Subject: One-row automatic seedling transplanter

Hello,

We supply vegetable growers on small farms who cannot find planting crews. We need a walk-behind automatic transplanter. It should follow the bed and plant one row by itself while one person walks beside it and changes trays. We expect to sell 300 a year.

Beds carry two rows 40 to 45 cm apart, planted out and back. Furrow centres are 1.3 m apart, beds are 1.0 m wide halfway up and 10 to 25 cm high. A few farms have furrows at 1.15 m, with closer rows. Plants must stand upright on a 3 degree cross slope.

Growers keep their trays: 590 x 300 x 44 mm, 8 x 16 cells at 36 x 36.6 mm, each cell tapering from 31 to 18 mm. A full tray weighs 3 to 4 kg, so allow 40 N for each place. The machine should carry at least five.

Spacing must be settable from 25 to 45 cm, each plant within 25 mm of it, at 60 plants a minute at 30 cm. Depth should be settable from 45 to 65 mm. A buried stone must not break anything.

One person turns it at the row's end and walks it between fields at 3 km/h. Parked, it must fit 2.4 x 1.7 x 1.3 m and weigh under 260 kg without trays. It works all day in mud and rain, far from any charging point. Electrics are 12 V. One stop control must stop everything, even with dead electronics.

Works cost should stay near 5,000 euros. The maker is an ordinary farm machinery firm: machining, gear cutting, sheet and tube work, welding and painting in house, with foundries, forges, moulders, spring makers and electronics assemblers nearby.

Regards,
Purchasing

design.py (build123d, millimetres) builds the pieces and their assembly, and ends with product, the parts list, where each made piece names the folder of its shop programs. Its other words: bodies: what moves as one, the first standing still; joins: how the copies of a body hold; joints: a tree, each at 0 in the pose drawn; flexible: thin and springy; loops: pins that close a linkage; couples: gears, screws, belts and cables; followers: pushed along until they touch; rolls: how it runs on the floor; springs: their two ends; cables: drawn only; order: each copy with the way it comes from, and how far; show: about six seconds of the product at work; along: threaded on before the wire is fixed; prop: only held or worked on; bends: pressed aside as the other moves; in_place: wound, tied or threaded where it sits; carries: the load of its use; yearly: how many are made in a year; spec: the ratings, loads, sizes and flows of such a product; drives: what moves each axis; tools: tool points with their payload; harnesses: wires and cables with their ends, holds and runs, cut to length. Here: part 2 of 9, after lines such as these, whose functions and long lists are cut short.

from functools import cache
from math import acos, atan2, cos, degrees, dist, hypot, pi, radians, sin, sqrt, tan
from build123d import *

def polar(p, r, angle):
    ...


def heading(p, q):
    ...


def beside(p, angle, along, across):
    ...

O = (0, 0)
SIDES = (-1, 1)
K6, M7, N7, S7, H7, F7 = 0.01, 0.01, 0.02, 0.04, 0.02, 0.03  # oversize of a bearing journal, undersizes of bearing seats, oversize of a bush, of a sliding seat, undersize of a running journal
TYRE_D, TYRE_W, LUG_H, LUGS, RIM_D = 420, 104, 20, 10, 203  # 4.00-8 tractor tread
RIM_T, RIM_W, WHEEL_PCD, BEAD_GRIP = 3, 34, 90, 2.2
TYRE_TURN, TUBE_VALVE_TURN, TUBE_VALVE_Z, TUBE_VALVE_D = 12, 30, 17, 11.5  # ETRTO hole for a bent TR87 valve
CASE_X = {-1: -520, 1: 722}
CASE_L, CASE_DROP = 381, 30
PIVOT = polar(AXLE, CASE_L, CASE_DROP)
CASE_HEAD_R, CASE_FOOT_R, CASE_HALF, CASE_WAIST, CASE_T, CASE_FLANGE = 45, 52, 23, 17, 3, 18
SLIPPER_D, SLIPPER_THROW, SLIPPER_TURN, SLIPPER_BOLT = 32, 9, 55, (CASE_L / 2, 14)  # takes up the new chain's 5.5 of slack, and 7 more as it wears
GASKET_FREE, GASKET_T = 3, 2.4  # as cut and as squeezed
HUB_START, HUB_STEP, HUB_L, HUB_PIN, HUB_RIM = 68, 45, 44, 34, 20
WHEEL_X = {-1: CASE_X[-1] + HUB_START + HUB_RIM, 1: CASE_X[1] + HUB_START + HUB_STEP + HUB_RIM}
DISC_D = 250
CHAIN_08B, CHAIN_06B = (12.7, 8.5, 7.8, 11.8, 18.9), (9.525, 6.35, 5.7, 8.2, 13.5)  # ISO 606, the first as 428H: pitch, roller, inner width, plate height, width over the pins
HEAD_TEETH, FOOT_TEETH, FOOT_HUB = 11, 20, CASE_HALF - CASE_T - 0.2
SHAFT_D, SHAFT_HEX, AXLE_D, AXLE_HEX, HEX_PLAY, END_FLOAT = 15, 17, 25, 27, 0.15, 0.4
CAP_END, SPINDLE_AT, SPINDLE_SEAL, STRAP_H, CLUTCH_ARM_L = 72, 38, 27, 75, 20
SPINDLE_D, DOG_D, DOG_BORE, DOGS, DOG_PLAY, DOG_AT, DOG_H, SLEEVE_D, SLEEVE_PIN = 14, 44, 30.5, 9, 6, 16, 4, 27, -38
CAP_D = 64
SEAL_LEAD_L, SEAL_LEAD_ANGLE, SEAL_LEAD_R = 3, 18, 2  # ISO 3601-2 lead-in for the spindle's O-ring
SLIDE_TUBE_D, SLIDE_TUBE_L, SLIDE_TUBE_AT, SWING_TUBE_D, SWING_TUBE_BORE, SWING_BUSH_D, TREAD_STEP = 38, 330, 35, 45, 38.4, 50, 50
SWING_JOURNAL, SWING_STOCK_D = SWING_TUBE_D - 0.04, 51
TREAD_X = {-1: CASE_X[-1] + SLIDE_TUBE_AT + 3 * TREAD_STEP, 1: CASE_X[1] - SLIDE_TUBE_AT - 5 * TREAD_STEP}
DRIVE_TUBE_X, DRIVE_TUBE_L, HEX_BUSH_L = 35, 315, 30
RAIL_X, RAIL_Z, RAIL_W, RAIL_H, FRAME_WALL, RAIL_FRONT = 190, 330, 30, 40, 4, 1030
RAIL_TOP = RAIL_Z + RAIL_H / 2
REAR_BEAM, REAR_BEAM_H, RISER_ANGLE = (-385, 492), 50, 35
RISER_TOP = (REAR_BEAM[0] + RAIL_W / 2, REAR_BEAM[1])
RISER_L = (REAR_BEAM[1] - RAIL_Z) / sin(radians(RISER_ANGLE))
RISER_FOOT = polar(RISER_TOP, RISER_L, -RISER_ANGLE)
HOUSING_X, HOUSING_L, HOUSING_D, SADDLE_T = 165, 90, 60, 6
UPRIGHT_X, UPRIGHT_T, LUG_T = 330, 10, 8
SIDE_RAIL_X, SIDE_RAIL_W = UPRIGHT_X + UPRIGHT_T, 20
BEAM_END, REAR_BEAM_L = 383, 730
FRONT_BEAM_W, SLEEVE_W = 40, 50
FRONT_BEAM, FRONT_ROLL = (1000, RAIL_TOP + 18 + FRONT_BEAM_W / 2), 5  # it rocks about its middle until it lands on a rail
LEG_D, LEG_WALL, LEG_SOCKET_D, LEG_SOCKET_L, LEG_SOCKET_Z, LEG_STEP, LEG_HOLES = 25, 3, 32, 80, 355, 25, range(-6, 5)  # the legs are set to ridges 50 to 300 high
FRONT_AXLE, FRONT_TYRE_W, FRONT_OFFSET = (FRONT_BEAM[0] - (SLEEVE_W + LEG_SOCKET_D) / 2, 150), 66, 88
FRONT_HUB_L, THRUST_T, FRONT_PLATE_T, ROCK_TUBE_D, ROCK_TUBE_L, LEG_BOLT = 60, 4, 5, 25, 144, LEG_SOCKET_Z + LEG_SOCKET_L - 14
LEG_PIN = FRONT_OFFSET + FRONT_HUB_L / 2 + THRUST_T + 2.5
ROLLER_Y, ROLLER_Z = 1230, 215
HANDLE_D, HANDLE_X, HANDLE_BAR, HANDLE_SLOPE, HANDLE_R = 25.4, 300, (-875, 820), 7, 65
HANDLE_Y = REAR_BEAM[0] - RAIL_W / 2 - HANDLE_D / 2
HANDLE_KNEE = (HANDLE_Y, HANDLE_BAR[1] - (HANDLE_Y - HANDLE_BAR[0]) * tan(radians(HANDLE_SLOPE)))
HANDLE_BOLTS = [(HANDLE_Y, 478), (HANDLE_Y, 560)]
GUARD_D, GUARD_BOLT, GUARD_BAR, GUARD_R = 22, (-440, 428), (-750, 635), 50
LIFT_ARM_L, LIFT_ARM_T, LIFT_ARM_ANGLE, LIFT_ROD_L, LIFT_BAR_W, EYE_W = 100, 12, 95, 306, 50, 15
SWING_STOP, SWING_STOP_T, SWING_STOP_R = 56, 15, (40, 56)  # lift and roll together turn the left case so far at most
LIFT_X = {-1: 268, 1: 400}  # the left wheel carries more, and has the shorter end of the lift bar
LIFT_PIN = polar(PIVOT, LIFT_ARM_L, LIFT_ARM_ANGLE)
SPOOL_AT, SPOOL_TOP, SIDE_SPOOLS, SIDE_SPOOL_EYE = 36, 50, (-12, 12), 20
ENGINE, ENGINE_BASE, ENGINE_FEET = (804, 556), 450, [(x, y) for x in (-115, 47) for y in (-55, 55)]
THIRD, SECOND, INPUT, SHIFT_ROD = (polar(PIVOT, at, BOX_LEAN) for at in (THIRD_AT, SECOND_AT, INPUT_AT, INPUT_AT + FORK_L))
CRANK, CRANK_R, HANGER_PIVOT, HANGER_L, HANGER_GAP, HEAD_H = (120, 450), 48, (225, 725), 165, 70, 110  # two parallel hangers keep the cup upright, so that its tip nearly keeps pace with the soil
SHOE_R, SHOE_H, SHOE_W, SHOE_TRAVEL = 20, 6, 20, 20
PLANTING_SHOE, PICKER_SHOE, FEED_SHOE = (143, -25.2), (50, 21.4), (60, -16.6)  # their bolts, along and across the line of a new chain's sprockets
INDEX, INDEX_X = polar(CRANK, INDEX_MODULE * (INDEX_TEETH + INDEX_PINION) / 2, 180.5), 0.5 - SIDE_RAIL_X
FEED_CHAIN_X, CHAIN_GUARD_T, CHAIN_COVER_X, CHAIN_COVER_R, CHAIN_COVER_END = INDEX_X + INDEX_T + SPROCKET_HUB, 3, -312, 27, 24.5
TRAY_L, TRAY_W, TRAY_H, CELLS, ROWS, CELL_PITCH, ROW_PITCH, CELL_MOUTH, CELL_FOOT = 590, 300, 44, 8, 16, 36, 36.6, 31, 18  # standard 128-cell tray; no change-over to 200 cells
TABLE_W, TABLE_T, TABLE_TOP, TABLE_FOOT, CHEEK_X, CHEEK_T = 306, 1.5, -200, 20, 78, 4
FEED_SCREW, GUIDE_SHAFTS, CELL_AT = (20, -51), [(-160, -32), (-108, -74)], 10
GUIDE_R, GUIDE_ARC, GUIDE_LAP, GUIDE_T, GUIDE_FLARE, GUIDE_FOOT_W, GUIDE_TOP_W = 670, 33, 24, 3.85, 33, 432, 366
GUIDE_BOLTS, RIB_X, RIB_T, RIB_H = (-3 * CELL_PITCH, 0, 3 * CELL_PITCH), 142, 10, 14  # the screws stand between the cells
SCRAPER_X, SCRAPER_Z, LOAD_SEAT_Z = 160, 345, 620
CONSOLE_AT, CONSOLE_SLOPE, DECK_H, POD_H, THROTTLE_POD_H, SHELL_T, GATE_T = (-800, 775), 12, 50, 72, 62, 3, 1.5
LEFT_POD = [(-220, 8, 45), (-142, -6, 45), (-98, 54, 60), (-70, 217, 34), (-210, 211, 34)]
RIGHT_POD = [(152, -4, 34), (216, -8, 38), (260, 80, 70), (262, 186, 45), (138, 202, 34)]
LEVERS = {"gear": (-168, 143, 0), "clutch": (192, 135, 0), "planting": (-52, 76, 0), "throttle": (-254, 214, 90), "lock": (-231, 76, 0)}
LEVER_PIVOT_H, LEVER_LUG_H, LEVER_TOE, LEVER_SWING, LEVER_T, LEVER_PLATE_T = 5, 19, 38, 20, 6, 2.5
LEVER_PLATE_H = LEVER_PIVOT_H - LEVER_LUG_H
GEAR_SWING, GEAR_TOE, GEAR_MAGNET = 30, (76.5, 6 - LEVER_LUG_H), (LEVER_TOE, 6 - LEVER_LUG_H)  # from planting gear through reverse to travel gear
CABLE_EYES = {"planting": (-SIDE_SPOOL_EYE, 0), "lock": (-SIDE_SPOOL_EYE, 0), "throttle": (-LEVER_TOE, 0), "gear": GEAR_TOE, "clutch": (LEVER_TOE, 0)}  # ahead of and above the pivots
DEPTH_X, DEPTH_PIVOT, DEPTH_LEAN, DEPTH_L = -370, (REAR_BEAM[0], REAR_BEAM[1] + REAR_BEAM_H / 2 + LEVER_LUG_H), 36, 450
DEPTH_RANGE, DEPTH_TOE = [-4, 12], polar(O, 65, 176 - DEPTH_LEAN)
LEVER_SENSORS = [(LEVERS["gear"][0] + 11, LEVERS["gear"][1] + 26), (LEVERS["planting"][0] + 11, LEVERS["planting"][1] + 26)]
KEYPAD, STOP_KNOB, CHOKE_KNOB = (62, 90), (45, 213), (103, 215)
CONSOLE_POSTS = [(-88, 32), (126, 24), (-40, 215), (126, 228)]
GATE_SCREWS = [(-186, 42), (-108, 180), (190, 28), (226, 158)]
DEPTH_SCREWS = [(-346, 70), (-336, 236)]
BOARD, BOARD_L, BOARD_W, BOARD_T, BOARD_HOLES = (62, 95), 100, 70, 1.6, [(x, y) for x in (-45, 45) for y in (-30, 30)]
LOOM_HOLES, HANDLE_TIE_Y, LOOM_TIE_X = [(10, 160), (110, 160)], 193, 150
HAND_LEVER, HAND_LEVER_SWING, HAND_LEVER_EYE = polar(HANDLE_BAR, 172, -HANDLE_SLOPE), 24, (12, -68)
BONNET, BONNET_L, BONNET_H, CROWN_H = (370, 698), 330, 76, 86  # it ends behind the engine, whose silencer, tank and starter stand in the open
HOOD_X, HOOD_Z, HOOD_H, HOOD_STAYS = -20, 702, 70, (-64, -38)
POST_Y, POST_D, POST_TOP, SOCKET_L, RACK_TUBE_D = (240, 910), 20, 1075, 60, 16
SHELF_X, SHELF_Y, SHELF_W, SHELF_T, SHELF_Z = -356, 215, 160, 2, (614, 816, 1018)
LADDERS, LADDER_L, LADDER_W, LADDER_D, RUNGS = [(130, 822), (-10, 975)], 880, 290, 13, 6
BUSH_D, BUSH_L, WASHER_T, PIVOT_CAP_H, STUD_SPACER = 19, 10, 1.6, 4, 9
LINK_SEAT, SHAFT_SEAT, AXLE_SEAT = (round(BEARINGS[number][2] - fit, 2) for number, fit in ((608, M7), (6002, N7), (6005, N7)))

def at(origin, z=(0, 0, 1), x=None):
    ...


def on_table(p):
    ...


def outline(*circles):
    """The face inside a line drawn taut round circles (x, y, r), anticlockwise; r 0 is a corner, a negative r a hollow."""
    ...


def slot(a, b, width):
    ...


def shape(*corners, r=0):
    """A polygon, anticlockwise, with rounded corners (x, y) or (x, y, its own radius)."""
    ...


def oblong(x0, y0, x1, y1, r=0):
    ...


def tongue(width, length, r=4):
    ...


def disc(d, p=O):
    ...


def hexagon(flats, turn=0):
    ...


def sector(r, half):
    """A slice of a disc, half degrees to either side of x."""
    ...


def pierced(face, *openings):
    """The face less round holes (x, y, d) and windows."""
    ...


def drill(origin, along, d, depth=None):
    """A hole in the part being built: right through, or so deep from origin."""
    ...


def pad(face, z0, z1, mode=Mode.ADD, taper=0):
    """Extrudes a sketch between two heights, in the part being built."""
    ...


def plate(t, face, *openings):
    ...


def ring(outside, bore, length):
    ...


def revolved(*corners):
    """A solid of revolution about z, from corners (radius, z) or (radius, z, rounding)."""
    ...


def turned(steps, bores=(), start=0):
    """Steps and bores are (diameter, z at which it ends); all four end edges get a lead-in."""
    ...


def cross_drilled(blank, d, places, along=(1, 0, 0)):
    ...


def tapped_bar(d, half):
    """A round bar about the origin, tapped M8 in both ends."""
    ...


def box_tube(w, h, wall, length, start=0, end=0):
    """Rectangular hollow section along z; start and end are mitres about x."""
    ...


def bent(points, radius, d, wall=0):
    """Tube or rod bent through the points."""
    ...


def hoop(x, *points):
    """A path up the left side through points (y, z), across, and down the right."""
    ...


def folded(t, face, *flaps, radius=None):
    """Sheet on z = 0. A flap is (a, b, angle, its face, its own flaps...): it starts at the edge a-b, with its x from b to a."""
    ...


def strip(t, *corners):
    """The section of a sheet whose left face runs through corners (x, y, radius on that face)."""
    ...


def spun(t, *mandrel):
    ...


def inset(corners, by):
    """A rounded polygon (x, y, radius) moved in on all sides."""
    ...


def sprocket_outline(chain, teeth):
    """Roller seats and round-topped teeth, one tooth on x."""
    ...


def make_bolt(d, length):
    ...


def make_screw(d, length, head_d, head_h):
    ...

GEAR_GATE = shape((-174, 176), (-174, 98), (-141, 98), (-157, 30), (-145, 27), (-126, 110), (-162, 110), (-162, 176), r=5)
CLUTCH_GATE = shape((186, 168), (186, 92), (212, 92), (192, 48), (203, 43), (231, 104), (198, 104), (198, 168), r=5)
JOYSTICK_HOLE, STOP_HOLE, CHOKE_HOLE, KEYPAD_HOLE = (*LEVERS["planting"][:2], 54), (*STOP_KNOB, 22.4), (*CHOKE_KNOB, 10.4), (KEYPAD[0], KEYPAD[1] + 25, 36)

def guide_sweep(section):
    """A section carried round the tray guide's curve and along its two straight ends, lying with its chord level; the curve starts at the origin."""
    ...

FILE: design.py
GUIDE_SECTION = [polar((-TABLE_W / 2 - 6, 0), 100, 180 - GUIDE_FLARE), (-TABLE_W / 2 - 6, 0, 12), (TABLE_W / 2 + 6, 0, 12), polar((TABLE_W / 2 + 6, 0), 100, GUIDE_FLARE)]
GUIDE_CHORD = 2 * GUIDE_R * sin(radians(GUIDE_ARC / 2))
GUIDE_END = -GUIDE_CHORD - GUIDE_LAP
RIB_SCREWS = [Pos(Y=-GUIDE_CHORD) * Rot(X=GUIDE_ARC / 2) * Pos(side * RIB_X, -GUIDE_LAP / 2) for side in SIDES]
GUIDE_TRIM = shape((-GUIDE_TOP_W / 2, GUIDE_END, 10), (GUIDE_TOP_W / 2, GUIDE_END, 10), (GUIDE_FOOT_W / 2, -150, 500), (GUIDE_FOOT_W / 2, GUIDE_LAP, 10), (-GUIDE_FOOT_W / 2, GUIDE_LAP, 10), (-GUIDE_FOOT_W / 2, -150, 500))
GUIDE_EYE, GUIDE_DRAINS = slot((-180, -300), (-180, -280), 10), [(7, -227), (35, -246)]
GUIDE_CORNERS = [Pos(Y=-GUIDE_CHORD) * Rot(X=GUIDE_ARC / 2) * Pos(X=side * (TABLE_W / 2 + 6)) * Rot(Y=-side * GUIDE_FLARE) * Pos(Z=-GUIDE_T / 2) * Rot(Y=90 - 90 * side) for side in SIDES]


def make_tray_guide():
    with BuildPart() as piece:
        add(guide_sweep(strip(GUIDE_T, *GUIDE_SECTION)))
        pad(GUIDE_TRIM, -50, 150, Mode.INTERSECT)
        pad(GUIDE_EYE, -50, 150, Mode.SUBTRACT)
        with Locations([Rot(X=-GUIDE_ARC / 2) * Pos(x, GUIDE_LAP / 2) for x in GUIDE_BOLTS] + RIB_SCREWS):
            Hole(2.75, 10)
        with Locations(GUIDE_DRAINS):
            Hole(4)
    return piece.part


def make_corner_cap():
    """Grips a top corner of the tray guide's flank."""
    with BuildPart() as piece:
        pad(shape((5, -32, 4), (35, -30, 8), (38, 1, 4), (5, 1, 4)), -6, 6)
        fillet(piece.edges().group_by(Axis.Z)[0] + piece.edges().group_by(Axis.Z)[-1], 2)
        pad(shape((0, -26), (28.6, -21.5), (32, 3), (0, 3)), 0.04 - GUIDE_T / 2, GUIDE_T / 2 - 0.04, Mode.SUBTRACT)
    return piece.part


HANDLE_PATH = hoop(HANDLE_X, (HANDLE_Y, 455), HANDLE_KNEE, HANDLE_BAR)
GUARD_PATH = hoop(HANDLE_X + (HANDLE_D - GUARD_D) / 2, polar(GUARD_BOLT, 18, heading(GUARD_BAR, GUARD_BOLT)), GUARD_BAR)


def make_handle():
    with BuildPart() as piece:
        add(bent(HANDLE_PATH, HANDLE_R, HANDLE_D, 2))
        for p in HANDLE_BOLTS:
            drill((0, *p), (1, 0, 0), 8.5)
    return piece.part


def make_guard_bar():
    with BuildPart() as piece:
        add(bent(GUARD_PATH, GUARD_R, GUARD_D, 2))
        drill((0, *GUARD_BOLT), (1, 0, 0), 8.5)
    return piece.part


def bolting_plug(d, holes):
    """Fills the end of a tube, so that its bolts clamp solid metal."""
    return cross_drilled(turned([(d, 0), (d - 4.3, holes[-1] + 12)], start=-3), 8.5, holes)


def make_handle_plug():
    return bolting_plug(HANDLE_D, [z - HANDLE_PATH[0][2] for _, z in HANDLE_BOLTS])


def make_guard_plug():
    return bolting_plug(GUARD_D, [dist(GUARD_PATH[0][1:], GUARD_BOLT)])


def make_tie_bar():
    """Ties the feet of the guard bar and both handle brackets together."""
    return tapped_bar(GUARD_D, HANDLE_X + HANDLE_D / 2 - GUARD_D)


def make_handle_tie():
    return box_tube(25, 25, 2, 2 * HANDLE_X - HANDLE_D)


def make_lever_plate():
    """Carries the levers, the controller and the console; the cables leave through it."""
    cable_holes = [(*beside((x, y), turn, 0, CABLE_EYES[name][0]), 12) for name, (x, y, turn) in LEVERS.items()]
    face = shape((-250, 12), (228, 12), (262, 120, 10), (262, 250, 10), (-302, 250, 10), (-302, 200, 6), (-250, 200, 6))
    skirt = pierced(tongue(478, 26), *[(29 + 35 * k, 14, 9) for k in range(13)])
    holes = [*cable_holes, *[(*p, 5.5) for p in CONSOLE_POSTS], *[(BOARD[0] + x, BOARD[1] + y, 4.2) for x, y in BOARD_HOLES], *[(*p, 4.5) for p in LEVER_SENSORS], *[(*p, 20) for p in LOOM_HOLES], (*CHOKE_KNOB, 12)]
    tie_slots = [Pos(side * LOOM_TIE_X, HANDLE_TIE_Y + y) * slot((-3, 0), (3, 0), 5) for side in SIDES for y in (-15, 15)]
    return folded(LEVER_PLATE_T, pierced(face, *holes, *tie_slots, oblong(-140, 60, -80, 165, 10)), ((-250, 12), (228, 12), -90, skirt))


def make_console_post():
    length = DECK_H - SHELL_T - LEVER_PLATE_H
    return turned([(12, length)], [(5, 11), (4.2, 15), (0, length - 15), (4.2, length - 11), (5, length)])


def make_lever_lug():
    """Its bolt squeezes the lever between two friction washers, as hard as the disc spring is set; a nut locks the bolt."""
    return plate(LEVER_T, outline((-14, -LEVER_LUG_H, 0), (14, -LEVER_LUG_H, 0), (0, 0, 12)), (0, 0, 8))


def lever(length):
    """Its two toes land on the lever plate at the ends of the swing; one of them takes the cable."""
    face = outline((-LEVER_TOE, 0, 6), (0, 0, 12), (LEVER_TOE, 0, 6), (14, 22, -10), (4, length, 0), (-4, length, 0), (-14, 22, -10))
    return plate(LEVER_T, face, (0, 0, 8.2), (-LEVER_TOE, 0, 5), (-SIDE_SPOOL_EYE, 0, 5), (LEVER_TOE, 0, 5))


def make_gear_lever():
    """Only in planting gear, with its toe down on the lever plate, does its magnet face the sensor."""
    face = outline((0, 0, 12), (*GEAR_MAGNET, 6), (*GEAR_TOE, 6), (14, 20, -10), (4, 160, 0), (-4, 160, 0), (-14, 22, -10))
    return plate(LEVER_T, face, (0, 0, 8.2), (*GEAR_MAGNET, 5), (*GEAR_TOE, 5))


def make_long_lever():
    return lever(160)


def make_short_lever():
    return lever(92)


def make_depth_lever():
    """Its heel lands on the rear beam at the deepest setting; its toe takes the cable."""
    heel = beside(O, -DEPTH_LEAN - DEPTH_RANGE[1], -9, 6 - LEVER_LUG_H)
    face = outline((0, 0, 13), (4, DEPTH_L - 60, 0), (4, DEPTH_L, 0), (-4, DEPTH_L, 0), (-4, DEPTH_L - 60, 0), (-26, 66, -14), (*DEPTH_TOE, 8), (*heel, 6))
    return plate(LEVER_T, face, (0, 0, 8.2), (*DEPTH_TOE, 5))


def make_grip(length, foot_d, top_d, socket):
    """Push-on grip, stretched over 8 x 6 bar; the bar's end is at the origin."""
    with BuildPart() as piece:
        add(revolved((0, -socket), (foot_d / 2, -socket), (top_d / 2, length - socket, min(top_d - foot_d, top_d / 2 - 3)), (0, length - socket)))
        pad(oblong(-3.9, -2.9, 3.9, 2.9), -socket, 0, Mode.SUBTRACT)
    return piece.part


def make_gear_gate():
    """The levers work in the straight leg of their gates."""
    return plate(GATE_T, inset(LEFT_POD, 22), GEAR_GATE, *[(*p, 3.2) for p in GATE_SCREWS[:2]])


def make_clutch_gate():
    return plate(GATE_T, inset(RIGHT_POD, 22), CLUTCH_GATE, *[(*p, 3.2) for p in GATE_SCREWS[2:]])


def make_depth_gate():
    """Its eleven notches are the scale of planting depths; friction holds the lever."""
    notches = [corner for k in range(11) for corner in ((-357, 222 - 12 * k), (-352, 220 - 12 * k), (-352, 215 - 12 * k), (-357, 213 - 12 * k))]
    return plate(GATE_T, shape((-357, 60, 3), (-338, 60, 3), (-328, 244, 3), (-357, 244, 3), *notches), *[(*p, 3.2) for p in DEPTH_SCREWS])


def make_panel_plate():
    return plate(GATE_T, shape((-104, 17), (136, 15), (136, 170), (-74, 174), r=6), (*JOYSTICK_HOLE[:2], 56), KEYPAD_HOLE, *[(*p, 5.5) for p in CONSOLE_POSTS[:2]])


def make_switch_plate():
    return plate(GATE_T, shape((-66, 192), (138, 192), (138, 240), (-60, 244), r=8), STOP_HOLE, CHOKE_HOLE, *[(*p, 5.5) for p in CONSOLE_POSTS[2:]])


def make_keypad():
    """Sealed display and key unit, with a JST XH socket underneath."""
    with BuildPart() as piece:
        pad(oblong(-63, -55, 63, 55, 8), 0, 7)
        chamfer(piece.edges().group_by(Axis.Z)[-1], 2)
        pad(oblong(-9, 21, 9, 29), -8, 0)
        with Locations((0, 0, 7)), GridLocations(100, 104, 2, 2):
            add(make_screw(2, 3, 3.6, 1.2))  # the screws of its bezel
    return piece.part


def make_keypad_keys():
    with BuildPart() as piece:
        pad(pierced(oblong(-58, -50, 58, 50, 5), oblong(-54, -46, 54, 46, 3)), 0, 0.6)
        for x0, y0, x1, y1 in ((-56, -48, -42, -30), (-38, -48, -18, -16), (-13, -48, 6, -16), (11, -48, 27, -10), (32, -34, 56, -14), (-56, 8, -36, 36), (37, 8, 56, 36)):
            pad(oblong(x0, y0, x1, y1, 4), 0, 1.5)
    return piece.part


def make_display():
    return plate(1, oblong(-31, 6, 31, 34, 2))


def make_stop_switch():
    """Contact block of a 22 mm panel switch, with its ring nut."""
    with BuildPart() as piece:
        pad(oblong(-15, -15, 15, 15, 3), -30, 0)
        pad(disc(22), -12, 0, Mode.SUBTRACT)
    return piece.part


def make_stop_knob():
    return revolved((0, -14), (11, -14), (11, 0), (15, 0), (15, 8), (21, 8), (21, 28, 11), (0, 28))


def make_choke_knob():
    return revolved((0, -16), (5, -16), (5, 0), (8, 0), (8, 4), (4, 4), (4, 16), (11, 19), (11, 25, 3), (0, 25))


def make_lever_saddle():
    """Lower half of a hand lever's clamp, in side view with the handle along x; the lever hangs in its fork."""
    with BuildPart() as piece:
        pad(shape((-12, -1), (-12, -20), (-6, -42, 6), (20, -42), (20, -76), (27, -76, 3), (27, -20), (12, -16), (12, -1)), -9, 9)
        pad(oblong(-12, -17, 12, -1), -20, 20)
        pad(oblong(-13, -51, 20, -19), -4.2, 4.2, Mode.SUBTRACT)
        drill((0, 0, 0), (1, 0, 0), HANDLE_D)
        pad(disc(6, (4, -30)), -9, 9)
        drill((20, HAND_LEVER_EYE[1], 0), (1, 0, 0), 7, 8)
        for side in SIDES:
            drill((0, -1, side * 16.5), (0, -1, 0), 4, 14)
    return piece.part


def make_lever_cap():
    with BuildPart() as piece:
        extrude(Plane.YZ * shape((1, -20), (10, -20), (10, -12), (17, -7, 4), (17, 7, 4), (10, 12), (10, 20), (1, 20)), 12, both=True)
        drill((0, 0, 0), (1, 0, 0), HANDLE_D)
        for side in SIDES:
            drill((0, 0, side * 16.5), (0, 1, 0), 4.4)
    return piece.part


def make_hand_lever():
    return plate(8, outline((4, -30, 9), (-50, -28, -32), (-140, -86, 6), (-40, -132, -60), (*HAND_LEVER_EYE, 6)), (4, -30, 6.1))


def make_controller():
    return plate(BOARD_T, oblong(-BOARD_L / 2, -BOARD_W / 2, BOARD_L / 2, BOARD_W / 2), *[(*p, 3.2) for p in BOARD_HOLES])


def stay(length):
    return turned([(12, length)], [(0, length - 18), (5, length - 13), (6, length)])


def make_rear_stay():
    return stay(BONNET[1] + CROWN_H - SHELL_T - LIFT_PIN[1] - 60)


def make_hood_stay():
    return stay(HOOD_Z + HOOD_H - SHELL_T - HANGER_PIVOT[1] - 10)


def make_socket():
    return cross_drilled(ring(25.4, 20.4, SOCKET_L), 6.5, [SOCKET_L - 15])


def make_rack_post():
    return cross_drilled(ring(POST_D, POST_D - 6, POST_TOP - RAIL_TOP), 6.5, [SOCKET_L - 15])


def make_shelf_arm():
    return ring(RACK_TUBE_D, RACK_TUBE_D - 4, SHELF_W / 2 - SHELF_X - RAIL_X - POST_D / 2)


def ladder_arm(ladder):
    return ring(RACK_TUBE_D, RACK_TUBE_D - 4, ladder[0] + LADDER_W / 2 + RAIL_X)


def make_long_rack_arm():
    return ladder_arm(LADDERS[0])


def make_short_rack_arm():
    return ladder_arm(LADDERS[1])


def make_rack_side():
    return ring(LADDER_D, LADDER_D - 3, LADDER_L)


def make_rack_rung():
    return ring(8, 0, LADDER_W - LADDER_D)


def make_shelf():
    w, length = SHELF_W / 2, POST_Y[1] - SHELF_Y + 20
    face = pierced(oblong(-w, 0, w, length), *[slot((x, y), (x, y + 230), 24) for x in (-36, 36) for y in (80, 390)])
    lip, rib = tongue(SHELF_W, 18, 12), tongue(length - 80, 14)
    return folded(SHELF_T, face, ((-w, 0), (w, 0), 70, lip), ((w, length), (-w, length), 70, lip), ((w, 42), (w, length - 38), -90, rib), ((-w, length - 38), (-w, 42), -90, rib))


def make_tray():
    with BuildPart() as cell:
        loft([Pos(Z=z) * oblong(-w, -w, w, w) for z, w in ((0, CELL_FOOT / 2), (TRAY_H, CELL_MOUTH / 2 + 1))])
    with BuildPart() as piece:
        pad(oblong(-TRAY_W / 2, -TRAY_L / 2, TRAY_W / 2, TRAY_L / 2, 5), TRAY_H - 1, TRAY_H)
        with GridLocations(CELL_PITCH, ROW_PITCH, CELLS, ROWS):
            add(cell.part)
        with Locations((0, 0, TRAY_H)), GridLocations(CELL_PITCH, ROW_PITCH, CELLS, ROWS):
            Box(CELL_MOUTH - 1, CELL_MOUTH - 1, 6, mode=Mode.SUBTRACT)
    return piece.part


def seedling(height):
    leaf = shape((-1, height - 22), (1, height - 24), (9, height - 4), (17, height), (17, height + 2), (8, height - 2))
    with BuildPart() as piece:
        pad(oblong(-1.5, -1.5, 1.5, 1.5), 0, height - 18)
        for turn, drop in ((0, 0), (180, 14)):
            extrude(Pos(Z=-drop) * Rot(Z=turn) * (Plane.XZ * leaf), 16, both=True)
    return piece.part


def make_seedlings():
    """The stand of one tray, on the skin of its potting soil."""
    plants = [seedling(height) for height in (70, 110, 84, 120, 96)]
    with BuildPart() as piece:
        pad(oblong(8 - TRAY_W / 2, 8 - TRAY_L / 2, TRAY_W / 2 - 8, TRAY_L / 2 - 8), 0, 1)
        add([Pos(place.position) * Rot(Z=90 * (k * k // 3)) * plants[k * 7 // 3 % 5] for k, place in enumerate(GridLocations(CELL_PITCH, ROW_PITCH, CELLS, ROWS))])
    return piece.part


# ---------------------------------------------------------------- wheels and chain cases

def make_tyre():
    r, w, bead = TYRE_D / 2 - LUG_H, TYRE_W / 2, RIM_D / 2 - BEAD_GRIP
    section = lambda *half: shape(*[(c[0], -c[1], *c[2:]) for c in half], *half[::-1])
    crown = Rot(Z=4) * (Plane.XZ * section((r - 9, 30), (r - 34, w), (TYRE_D / 2 - 9, w, 4), (TYRE_D / 2 + 1, 12)))
    with BuildPart() as valve:
        pad(oblong(RIM_D / 2 + 0.2, -10, RIM_D / 2 + 3, 10), -24, 24)
        add(at((RIM_D / 2 - 7, 0, TUBE_VALVE_Z), (1, 0, 0)) * ring(TUBE_VALVE_D - 0.3, 0, 9))
        add(bent([(RIM_D / 2, 0, TUBE_VALVE_Z), (RIM_D / 2 - 22, 0, TUBE_VALVE_Z), (RIM_D / 2 - 22, 0, TUBE_VALVE_Z + 28)], 8, 8))
    with BuildPart() as piece:
        revolve(Plane.XZ * section((bead, RIM_W - 8), (bead + 6, RIM_W - 2), (bead + 18, RIM_W - 2), (bead + 40, w - 2, 30), (r, w - 2, 32)), Axis.Z)
        revolve(Plane.XZ * section((bead - 1, 20), (bead + 18, 22), (bead + 42, 40), (r - 28, 38), (r - 12, 22)), Axis.Z, mode=Mode.SUBTRACT)
        for side in SIDES:
            bar = shape(*[(y, side * z, *rounding) for y, z, *rounding in ((-44, -4), (-30, -11), (14, 22, 40), (34, 56), (10, 56), (-4, 30, 30))][::side])
            with BuildPart(mode=Mode.PRIVATE) as lug:
                extrude(Plane.YZ.offset(r - 40) * bar, 70, dir=(1, 0, 0))
                extrude(crown, 80, both=True, mode=Mode.INTERSECT)
                pad(Rot(Z=180) * disc(TYRE_D), -TYRE_W, TYRE_W, Mode.INTERSECT)
            with PolarLocations(0, LUGS, side * 90 / LUGS):
                add(lug.part)
        with Locations(Rot(Z=TUBE_VALVE_TURN - TYRE_TURN)):
            add(valve.part)
    return piece.part


RIM_MANDREL = [(20.25, RIM_T), (RIM_D / 2 - RIM_T, RIM_T, 6), (RIM_D / 2 - RIM_T, RIM_W + 0.5, 8), (RIM_D / 2 + 15, RIM_W + 4)]
DISC_MANDREL = [(20.25, 2), (62, 2, 20), (DISC_D / 2 - 5, 12, 6), (DISC_D / 2 - 2, 22)]
WHEEL_BOLTS = [polar(O, WHEEL_PCD / 2, 45 + 90 * k) for k in range(4)]
RIM_BOLTS = [polar(O, 82, 60 * k) for k in range(6)]


def wheel_disc(t, mandrel, bolts):
    with BuildPart() as piece:
        add(spun(t, *mandrel))
        with Locations(bolts):
            Hole(4.5)
    return piece.part


def make_rim_half():
    """Half of a split rim; its own bolts hold the tyre's pressure when the wheel is off its hub."""
    return wheel_disc(RIM_T, RIM_MANDREL, WHEEL_BOLTS + RIM_BOLTS)


def make_valve_rim_half():
    with BuildPart() as piece:
        add(make_rim_half())
        drill((*polar(O, RIM_D / 2 - 8, TUBE_VALVE_TURN), TUBE_VALVE_Z), (*polar(O, 1, TUBE_VALVE_TURN), 0), TUBE_VALVE_D, 10)
    return piece.part


def make_flank_disc():
    return wheel_disc(2, DISC_MANDREL, WHEEL_BOLTS)


def make_wheel_hub():
    return cross_drilled(turned([(40, HUB_L)], [(AXLE_D + 0.05, HUB_L)]), 8, [HUB_PIN])


def make_hub_flange():
    return plate(8, disc(114), (0, 0, 40.2), *[(*p, 8) for p in WHEEL_BOLTS])


def case_outline(grow):
    return outline((0, 0, CASE_HEAD_R + grow), (CASE_L, 0, CASE_FOOT_R + grow))


CASE_BOLTS = [(-CASE_HEAD_R - 10.5, 0), (CASE_L + CASE_FOOT_R + 10.5, 0)] + [(CASE_L * k / 3, side * (CASE_HEAD_R + 10.5 + (CASE_FOOT_R - CASE_HEAD_R) * k / 3)) for k in range(4) for side in SIDES]
CASE_PINS = [(x, side * (CASE_HEAD_R + 10.5 + (CASE_FOOT_R - CASE_HEAD_R) * x / CASE_L)) for x in (30, CASE_L - 30) for side in SIDES]  # they hold the bearings of both shells in line


def case_form(under):
    """All that lies below the chain case shell's outer face (under = 0) or inner face (under = its thickness); it is waisted between its bosses."""
    flange, top, waist = GASKET_T / 2 + CASE_T - under, CASE_HALF - under, CASE_WAIST - under
    edge_view = shape((-80, -10), (CASE_L + 80, -10), (CASE_L + 80, top), (CASE_L - 50, top, 100 - under), (CASE_L - 110, waist, 100 + under), (140, waist, 100 + under), (60, top, 100 - under), (-80, top))
    with BuildPart() as piece:
        pad(case_outline(-under), -10, CASE_HALF + 1)
        extrude(Plane.XZ * edge_view, 80, both=True, mode=Mode.INTERSECT)
        fillet([e for e in piece.edges() if e.bounding_box().min.Z > waist - 0.1 and e.bounding_box().size.X > 1], 3 * CASE_T - under)
        pad(case_outline(45), -20, flange)
        fillet(piece.faces().filter_by(Plane.XY).sort_by(Axis.Z)[1].inner_wires()[0].edges(), 5 + under)
    return piece.part


def make_case_shell():
    with BuildPart() as piece:
        add(case_form(0))
        add(case_form(CASE_T), mode=Mode.SUBTRACT)
        pad(pierced(case_outline(CASE_FLANGE), (0, 0, 52.2), (CASE_L, 0, 52.2), *[(SLIPPER_BOLT[0], side * SLIPPER_BOLT[1], 6.6) for side in SIDES],
                    *[(*p, 5.5) for p in CASE_BOLTS], *[(*p, 4) for p in CASE_PINS]), 0, CASE_HALF + 1, Mode.INTERSECT)
    return piece.part


def make_case_gasket():
    return plate(GASKET_FREE, case_outline(CASE_FLANGE), case_outline(2), *[(*p, 5.5) for p in CASE_BOLTS + CASE_PINS])


def make_axle_boss():
    return turned([(52, CASE_T), (60, 12), (52, 20)], [(AXLE_SEAT, 12), (40, 20)])


def make_sealing_cap():
    """Shuts the blind side of an axle; the case is greased through its screw hole."""
    return cross_drilled(turned([(40 + S7, 6), (20, 10)]), 6, [5], (0, 0, 1))


def make_head_boss():
    neck = SLIDE_TUBE_AT - CASE_HALF + CASE_T
    return turned([(52, CASE_T), (70, 8), (60, neck + 2), (50, neck + 30)], [(AXLE_SEAT, 12), (34, neck), (SLIDE_TUBE_D + 0.1, neck + 30)])


def seal_lead_in():
    """Corners (radius, height over the cap's axis, rounding) of the cone that eases the O-ring into the spindle's bore."""
    r, top = SPINDLE_D / 2, CAP_D / 2
    return [(r, SPINDLE_SEAL, 0), (r, top - SEAL_LEAD_L, SEAL_LEAD_R), (r + SEAL_LEAD_L * tan(radians(SEAL_LEAD_ANGLE)), top, 0)]


def make_clutch_cap():
    floor = CASE_HALF - CASE_T
    with BuildPart() as piece:
        add(turned([(52, CASE_HALF), (CAP_D, CAP_END)], [(DOG_D + 2, CAP_END - 13), (SHAFT_SEAT, CAP_END - 4), (26, CAP_END - 3), (0, CAP_END)], floor))
        drill((0, 0, SPINDLE_AT), (1, 0, 0), SPINDLE_D, 40)
        add(at((0, 0, SPINDLE_AT), (1, 0, 0)) * revolved((0, SPINDLE_SEAL), *seal_lead_in(), (0, CAP_D / 2)), mode=Mode.SUBTRACT)
        for side in SIDES:
            drill((0, side * 24, CAP_END), (0, 0, -1), 5, 9)
            drill((0, side * 24, CAP_END), (0, 0, -1), 4.2, 12)
    return piece.part


def make_clutch_strap():
    """Steadies the top of the spindle; its tab seats the sheath of the cable."""
    face = pierced(shape((-10, -32, 8), (14, -32, 8), (34, -12, 10), (STRAP_H - 3, -12), (STRAP_H - 3, 12), (34, 12, 10), (14, 32, 8), (-10, 32, 8)), (0, -24, 5.5), (0, 24, 5.5))
    top = pierced(shape(O, (24, 0), (24, 43, 10), (0, 60, 6), (-40, 60), (-40, 36), (-20, 36, 3), (0, 20, 6)), (12, CAP_END - SPINDLE_AT - 3, 8.3))
    return folded(3, face, ((STRAP_H - 3, -12), (STRAP_H - 3, 12), -90, top, ((-40, 60), (-40, 36), -90, pierced(tongue(24, 18, 8), (12, 9, 8)))))


def make_clutch_spindle():
    """Its lower end is cut away to the centre line; turning it wedges the dog collar out of mesh."""
    with BuildPart() as piece:
        add(turned([(SPINDLE_D - 0.06, SPINDLE_SEAL - 1), (SPINDLE_D - 2.4, SPINDLE_SEAL + 1), (SPINDLE_D - 0.06, STRAP_H - 0.3), (8, STRAP_H + 6)], start=13.5))
        pad(oblong(0, -8, 8, 8), 13, DOG_D / 2 + 0.5, Mode.SUBTRACT)
    return piece.part


def make_clutch_arm():
    return plate(4, outline((0, 0, 12), (-CLUTCH_ARM_L, 0, 7)), (0, 0, SPINDLE_D + 0.1), (-CLUTCH_ARM_L, 0, 5))


def make_head_sleeve():
    """Pinned on the hexagon shaft: it carries the inner bearing, and the head sprocket runs on it, held back by its flange."""
    with BuildPart() as piece:
        add(turned([(AXLE_D + K6, CASE_T - CASE_HALF), (SLEEVE_D - 0.06, DOG_AT - 2.8), (30, DOG_AT)], start=SLEEVE_PIN - 6))
        pad(hexagon(SHAFT_HEX + HEX_PLAY), SLEEVE_PIN - 6, DOG_AT, Mode.SUBTRACT)
        drill((0, 0, SLEEVE_PIN), (0, 1, 0), 4)
    return piece.part


def dog_gaps(z, turn):
    """Cuts the dogs of a side clutch into the part being built."""
    for k in range(DOGS):
        pad(Rot(Z=turn + 360 * k / DOGS) * sector(DOG_D, (360 / DOGS + DOG_PLAY) / 4), z, z + DOG_H, Mode.SUBTRACT)


def make_head_sprocket():
    """Its z points inboard; its flange stands clear of the chain's pins, and its dogs catch every 80 mm of the wheel's way."""
    with BuildPart() as piece:
        add(turned([(DOG_D, 4 - DOG_AT), (32, 19.8)], [(DOG_BORE, 3 - DOG_AT), (SLEEVE_D, 19.8)], -DOG_AT - DOG_H))
        pad(pierced(sprocket_outline(CHAIN_08B, HEAD_TEETH), (0, 0, SLEEVE_D)), -3.5, 3.5)
        dog_gaps(-DOG_AT - DOG_H, 0)
    return piece.part


def make_dog_collar():
    """Slides on the shaft's hexagon."""
    with BuildPart() as piece:
        add(turned([(DOG_D, DOG_AT + DOG_H + 5), (26, SPINDLE_AT), (DOG_D, SPINDLE_AT + 4)], [(DOG_BORE, DOG_AT + DOG_H), (0, SPINDLE_AT + 4)], DOG_AT))
        dog_gaps(DOG_AT, 180 / DOGS)
        pad(hexagon(SHAFT_HEX + HEX_PLAY), DOG_AT, SPINDLE_AT + 4, Mode.SUBTRACT)
    return piece.part


def make_spring_seat():
    return turned([(27, 1.5), (20, 2.5)], [(SHAFT_D + 0.2, 2.5)])


def make_foot_sprocket():
    """Its hub fills the case from bearing to bearing."""
    with BuildPart() as piece:
        add(turned([(35, 2 - FOOT_HUB), (42, FOOT_HUB - 2), (35, FOOT_HUB)], start=-FOOT_HUB))
        pad(sprocket_outline(CHAIN_08B, FOOT_TEETH), -3.5, 3.5)
        pad(hexagon(AXLE_HEX + HEX_PLAY), -FOOT_HUB, FOOT_HUB, Mode.SUBTRACT)
    return piece.part


def make_hex_spacer():
    """Stands between a wheel on a short hexagon and the inner ring of a 6005 bearing."""
    return turned([(32, 16.7)], [(AXLE_D + 0.2, 16.7)])


def make_chain_slipper():
    """Eccentric: it is turned against the slack run and clamped between the shells."""
    return plate(2 * (CASE_WAIST - CASE_T), disc(SLIPPER_D), (-SLIPPER_THROW, 0, 6.5))


def hex_shaft(flats, d, start, hex_from, hex_to, end):
    """Hexagon bar with a journal turned on one end or both."""
    with BuildPart() as piece:
        add(turned([(d + K6, end)], start=start))
        pad(hexagon(flats), hex_from, hex_to)
    return piece.part


def axle(hubs):
    blank = hex_shaft(AXLE_HEX, AXLE_D, CASE_T - CASE_HALF - 12, -FOOT_HUB, FOOT_HUB, HUB_START + (hubs - 1) * HUB_STEP + HUB_L)
    return cross_drilled(blank, 8, [HUB_START + HUB_PIN + k * HUB_STEP for k in range(hubs)])


def make_short_axle():
    return axle(1)


def make_wheel_axle():
    return axle(2)


def drive_shaft(length):
    return cross_drilled(hex_shaft(SHAFT_HEX, SHAFT_D, -length, -length, CAP_END - 15.5 - END_FLOAT, CAP_END - 4), 4, [SLEEVE_PIN], (0, 1, 0))


def make_left_shaft():
    return cross_drilled(drive_shaft(DRIVE_TUBE_X - CASE_X[-1]), 5, [CASE_X[-1] - DRIVE_TUBE_X + HEX_BUSH_L / 2], (0, 1, 0))


def make_right_shaft():
    return drive_shaft(CASE_X[1] - DRIVE_TUBE_X - DRIVE_TUBE_L + 20)


def make_drive_tube():
    return ring(25, 20, DRIVE_TUBE_L)


def make_hex_bush():
    return cross_drilled(plate(HEX_BUSH_L, disc(26), hexagon(SHAFT_HEX + HEX_PLAY)), 5, [HEX_BUSH_L / 2], (0, 1, 0))


def make_slide_tube():
    """Its row of holes sets the tread and carries the torque of the lift; they lie level, where the wheel's load doesn't stress the tube."""
    return cross_drilled(ring(SLIDE_TUBE_D, SLIDE_TUBE_D - 10, SLIDE_TUBE_L), 8.6, [k * TREAD_STEP / 2 for k in range(2, 11)])


def make_tread_screw():
    with BuildPart() as piece:
        add(make_bolt(12, 10))
        pad(disc(8.5), -16, -10)
    return piece.part


def swing_tube(side, *steps):
    """Its journal is turned to f7 for ISO 3547 bushes."""
    length = abs(TREAD_X[side]) - HOUSING_X + 1
    return turned([*steps, (SWING_JOURNAL, length)], [(SWING_TUBE_BORE, length)])


def make_left_swing_tube():
    return swing_tube(-1)


def make_right_swing_tube():
    return swing_tube(1, (SWING_JOURNAL, HOUSING_L + 30), (SWING_STOCK_D, LIFT_X[1] - LIFT_ARM_T - HOUSING_X + 13))


def make_tread_collar():
    end = TREAD_STEP / 2 + 12
    collar = turned([(60, end)], [(SWING_TUBE_D + 0.1, -12), (SLIDE_TUBE_D + 0.3, end)], -24)
    return cross_drilled(collar, 12, [0, TREAD_STEP / 2])


def make_lift_arm():
    """On the left, its heel lands on the swing stop just before the chain case stands upright; its hollow flank then clears the roll cylinder."""
    heel, (root, tip) = 270 - SWING_STOP - LIFT_ARM_ANGLE, SWING_STOP_R
    flank = [(*beside(O, heel, along, -SWING_STOP_T / 2 - r), r) for along, r in ((tip - 3, 7), (root, -4))]
    face = outline((0, 0, 36), (50, -61, -40), (LIFT_ARM_L, 0, 17), (*polar(O, 54, heel - 50), -15), *flank)
    return plate(LIFT_ARM_T, face, (0, 0, SWING_TUBE_D + 0.2), (LIFT_ARM_L, 0, 12))


def make_front_tyre():
    r, w = FRONT_AXLE[1], FRONT_TYRE_W / 2
    ribs = [corner for z in (-13, 0, 13) for corner in ((r, z - 2), (r - 4, z - 1.5), (r - 4, z + 1.5), (r, z + 2))]
    return revolved((95, 10 - w), (112, -w, 20), (r, -w, 16), *ribs, (r, w, 16), (112, w, 20), (95, w - 10))


def make_front_wheel():
    half = [(LEG_D / 2 + 0.1, FRONT_HUB_L / 2 - 0.5), (20, FRONT_HUB_L / 2 - 0.5), (22, 6), (84, 3), (90, 23), (95, 23)]
    return revolved(*[(r, -z) for r, z in half], *half[::-1])


LEG_PATH = [(LEG_BOLT - FRONT_AXLE[1] + LEG_HOLES[-1] * LEG_STEP + 16, 0, 0), (0, 0, 0), (0, 0, LEG_PIN + 14)]


def make_front_leg():
    with BuildPart() as piece:
        add(bent(LEG_PATH, 2 * LEG_D, LEG_D, LEG_WALL))
        drill((0, 0, LEG_PIN), (0, 1, 0), 5)
        for k in LEG_HOLES:
            drill((LEG_BOLT - FRONT_AXLE[1] + k * LEG_STEP, 0, 0), (0, 0, 1), 8.2)
    return piece.part


def make_thrust_ring():
    return ring(38, LEG_D + 0.3, THRUST_T)


def make_leg_socket():
    return cross_drilled(turned([(LEG_SOCKET_D, LEG_SOCKET_L)], [(LEG_D + 0.3, LEG_SOCKET_L)]), 8.2, [LEG_BOLT - LEG_SOCKET_Z])

def make_rock_tube():
    """The front axle's pivot: the frame stands on three points, and the roll cylinder alone sets its lean."""
    return turned([(ROCK_TUBE_D, ROCK_TUBE_L)], [(18, 20), (17, ROCK_TUBE_L - 20), (18, ROCK_TUBE_L)])


def make_front_sleeve():
    return cross_drilled(box_tube(SLEEVE_W, SLEEVE_W, 4.5, 90), 8.5, [15], (0, 1, 0))


def make_roller_arm():
    return box_tube(25, 25, 2, ROLLER_Y - FRONT_BEAM[0] - SLEEVE_W / 2 - 12.7)


def make_roller_stem():
    first = FRONT_BEAM[1] + SOCKET_L / 2 - 15 - ROLLER_Z + 16
    return cross_drilled(ring(POST_D, POST_D - 6, first + 170), 6.5, [first + 50 * k for k in range(4)])


def make_guide_roller():
    return revolved((POST_D / 2 + 0.2, 0), (50, 0, 12), (50, 100, 12), (POST_D / 2 + 0.2, 100))


# ---------------------------------------------------------------- frame

SIDE_RAIL_ANGLE = heading(RISER_TOP, (CRANK[0], CRANK[1] - 4))
TABLE_BOLTS = [polar(RISER_TOP, along, SIDE_RAIL_ANGLE) for along in (22, 56)]
BELT_GUARD_X = -203.5
REGULATOR = (175, ENGINE[0])
GUARD_FEET = [(-222, ENGINE[0] - 45), (-222, ENGINE[0] + 35)]
GUARD_STAY, COVER_STAYS, COVER_STAY_L = (268, 480), [(90, 0), (90, 46)], 36


def from_(origin, p, *rest):
    return (p[0] - origin[0], p[1] - origin[1], *rest)


def make_rail():
    return box_tube(RAIL_W, RAIL_H, FRAME_WALL, RAIL_FRONT - RISER_FOOT[0], end=-RISER_ANGLE / 2)


def make_riser():
    return box_tube(RAIL_W, RAIL_H, FRAME_WALL, RISER_L, RISER_ANGLE / 2, RISER_ANGLE)


def make_cross_tube():
    return box_tube(RAIL_W, RAIL_H, FRAME_WALL, 2 * RAIL_X - RAIL_W)


def make_rear_beam():
    with BuildPart() as piece:
        add(box_tube(RAIL_W, REAR_BEAM_H, FRAME_WALL, REAR_BEAM_L))
        for side in SIDES:
            for y in (-11, 11):
                drill((0, y, BEAM_END + side * SCRAPER_X), (1, 0, 0), 6.6)
    return piece.part


def make_front_beam():
    length = WHEEL_X[1] - WHEEL_X[-1] - 2 * FRONT_OFFSET + 90
    beam = cross_drilled(box_tube(FRONT_BEAM_W, FRONT_BEAM_W, 3, length), 8.5, [75] + [length - 75 - k * TREAD_STEP for k in range(5)], (0, 1, 0))
    return cross_drilled(beam, ROCK_TUBE_D, [45 - WHEEL_X[-1] - FRONT_OFFSET])


def make_front_plate():
    """Shuts the rails' ends, and carries the bumper and the head of the front axle's pin."""
    w, h = RAIL_X + RAIL_W / 2, RAIL_H / 2
    return plate(FRONT_PLATE_T, outline((-w, -h, 0), (w, -h, 0), (w, h, 0), (60, h + 30, -30), (0, FRONT_BEAM[1] - RAIL_Z, 20), (-60, h + 30, -30), (-w, h, 0)), (0, FRONT_BEAM[1] - RAIL_Z, 16.3))


def make_side_rail():
    """Carries the outer end of the planting shaft and the index shaft, and shields the feed chain from the tyre."""
    with BuildPart() as piece:
        add(box_tube(SIDE_RAIL_W, RAIL_H, 3, dist(RISER_TOP, CRANK) + 22))
        for p, d in ((CRANK, BUSH_D), (INDEX, BUSH_D), *[(p, 8.5) for p in TABLE_BOLTS]):
            along, up = polar(O, dist(RISER_TOP, p), heading(RISER_TOP, p) - SIDE_RAIL_ANGLE)
            drill((0, -up, along - 3), (1, 0, 0), d)
    return piece.part


def make_index_guard():
    """Keeps hands, and soil from the tyre, out of the index gears."""
    face = pierced(shape((-112, -52, 3), (52, -52), (52, 52), (-112, 52, 3)), (0, 0, 24), from_(CRANK, INDEX, 24))
    return folded(1.5, face, *[(a, b, 90, tongue(dist(a, b), 32)) for a, b in (((-108, -52), (49, -52)), ((52, -49), (52, 49)), ((49, 52), (-108, 52)))])


FEED_L, FEED_LEAN = dist(INDEX, on_table(FEED_SCREW)), heading(INDEX, on_table(FEED_SCREW))
CHAIN_COVER_STAYS = [(130, 3), (FEED_L - 70, 0)]
PLANTING_SHOE_AT = beside(CRANK, heading(CRANK, SECOND), *PLANTING_SHOE)


def make_chain_guard():
    """Outer wall of the feed chain's case, from the index guard to the upright."""
    x, y = FEED_SHOE
    return plate(CHAIN_GUARD_T, shape((46, -CHAIN_COVER_R - 6), (FEED_L - 24, -CHAIN_COVER_R - 2), (FEED_L - 40, CHAIN_COVER_R + 2), (34, CHAIN_COVER_R + 2), r=3),
                 slot((x, y - 5), (x, y - 5 + SHOE_TRAVEL), 5.5), *[(*p, 8.2) for p in CHAIN_COVER_STAYS])


def make_chain_cover():
    """Shuts in the feed chain and both its sprockets; its walls are cut back over the index pinion and the upright, and its slot passes the feed screw."""
    r, t = CHAIN_COVER_R - 1.2, 1.2
    end = FEED_L + CHAIN_COVER_END - 5.5
    length, deep, shallow = end + r - 2, CHAIN_COVER_X + SIDE_RAIL_X - CHAIN_GUARD_T - t - 0.5, CHAIN_COVER_X + UPRIGHT_X - t - 0.5
    wall = shape(O, (length, 0), (length, shallow), (length - 70, shallow), (length - 70, deep), (70, deep), (70, shallow), (0, shallow))
    face = pierced(oblong(-r, -r, end, r), slot((FEED_L, 0), (end, 0), 28), *[(*p, 6.6) for p in CHAIN_COVER_STAYS])
    return folded(t, face, ((2 - r, -r), (end, -r), -90, wall), ((end, r), (2 - r, r), -90, wall), ((-r, r - 2), (-r, 2 - r), -90, tongue(2 * r - 4, shallow, 1)))


def make_chain_cover_end():
    return plate(CHAIN_GUARD_T, Pos(X=-CHAIN_COVER_R) * tongue(2 * CHAIN_COVER_R, CHAIN_COVER_X + UPRIGHT_X + 1, 2))


def make_chain_cover_stay():
    length = CHAIN_COVER_X + SIDE_RAIL_X - CHAIN_GUARD_T
    return turned([(8, 0), (12, length)], [(0, length - 18), (5, length - 13), (6, length)], -CHAIN_GUARD_T)


def make_shoe_bracket():
    foot = RAIL_Z - PLANTING_SHOE_AT[1] - 10
    return plate(6, outline((-10, foot, 0), (12, foot, 0), (0, SHOE_TRAVEL, 10)), slot((0, -8), (0, SHOE_TRAVEL), 5.5))


BUMPER_PATH = hoop(RAIL_X, O, (125, 0))


def make_bumper():
    return bent(BUMPER_PATH, HANDLE_R, HANDLE_D, 2)


def make_table_lug():
    return plate(LUG_T, shape((0, -22), (72, -24, 10), (72, 12, 10), (0, 22)), *[from_(RISER_TOP, p, 8.5) for p in TABLE_BOLTS])


def make_handle_bracket():
    w, h = RAIL_W / 2, REAR_BEAM_H / 2
    face = shape((-72, -80, 12), (-36, -80, 12), (8, -h - 12, 4), (8, -h), (-w, -h), (-w, h), (8, h), (8, h + 10, 4), (-14, 84, 8), (-42, 84, 8), (-42, -30, 20), (-72, -52, 10))
    return plate(5, face, *[from_(REAR_BEAM, p, 8.5) for p in (*HANDLE_BOLTS, GUARD_BOLT)])


def make_saddle():
    return plate(SADDLE_T, shape((-48, RAIL_Z - PIVOT[1] - 12, 4), (48, RAIL_Z - PIVOT[1] - 12, 4), (36, -6), (-36, -6)), (0, 0, HOUSING_D))


def make_pivot_housing():
    return turned([(HOUSING_D, HOUSING_L)], [(SWING_BUSH_D, HOUSING_L)])
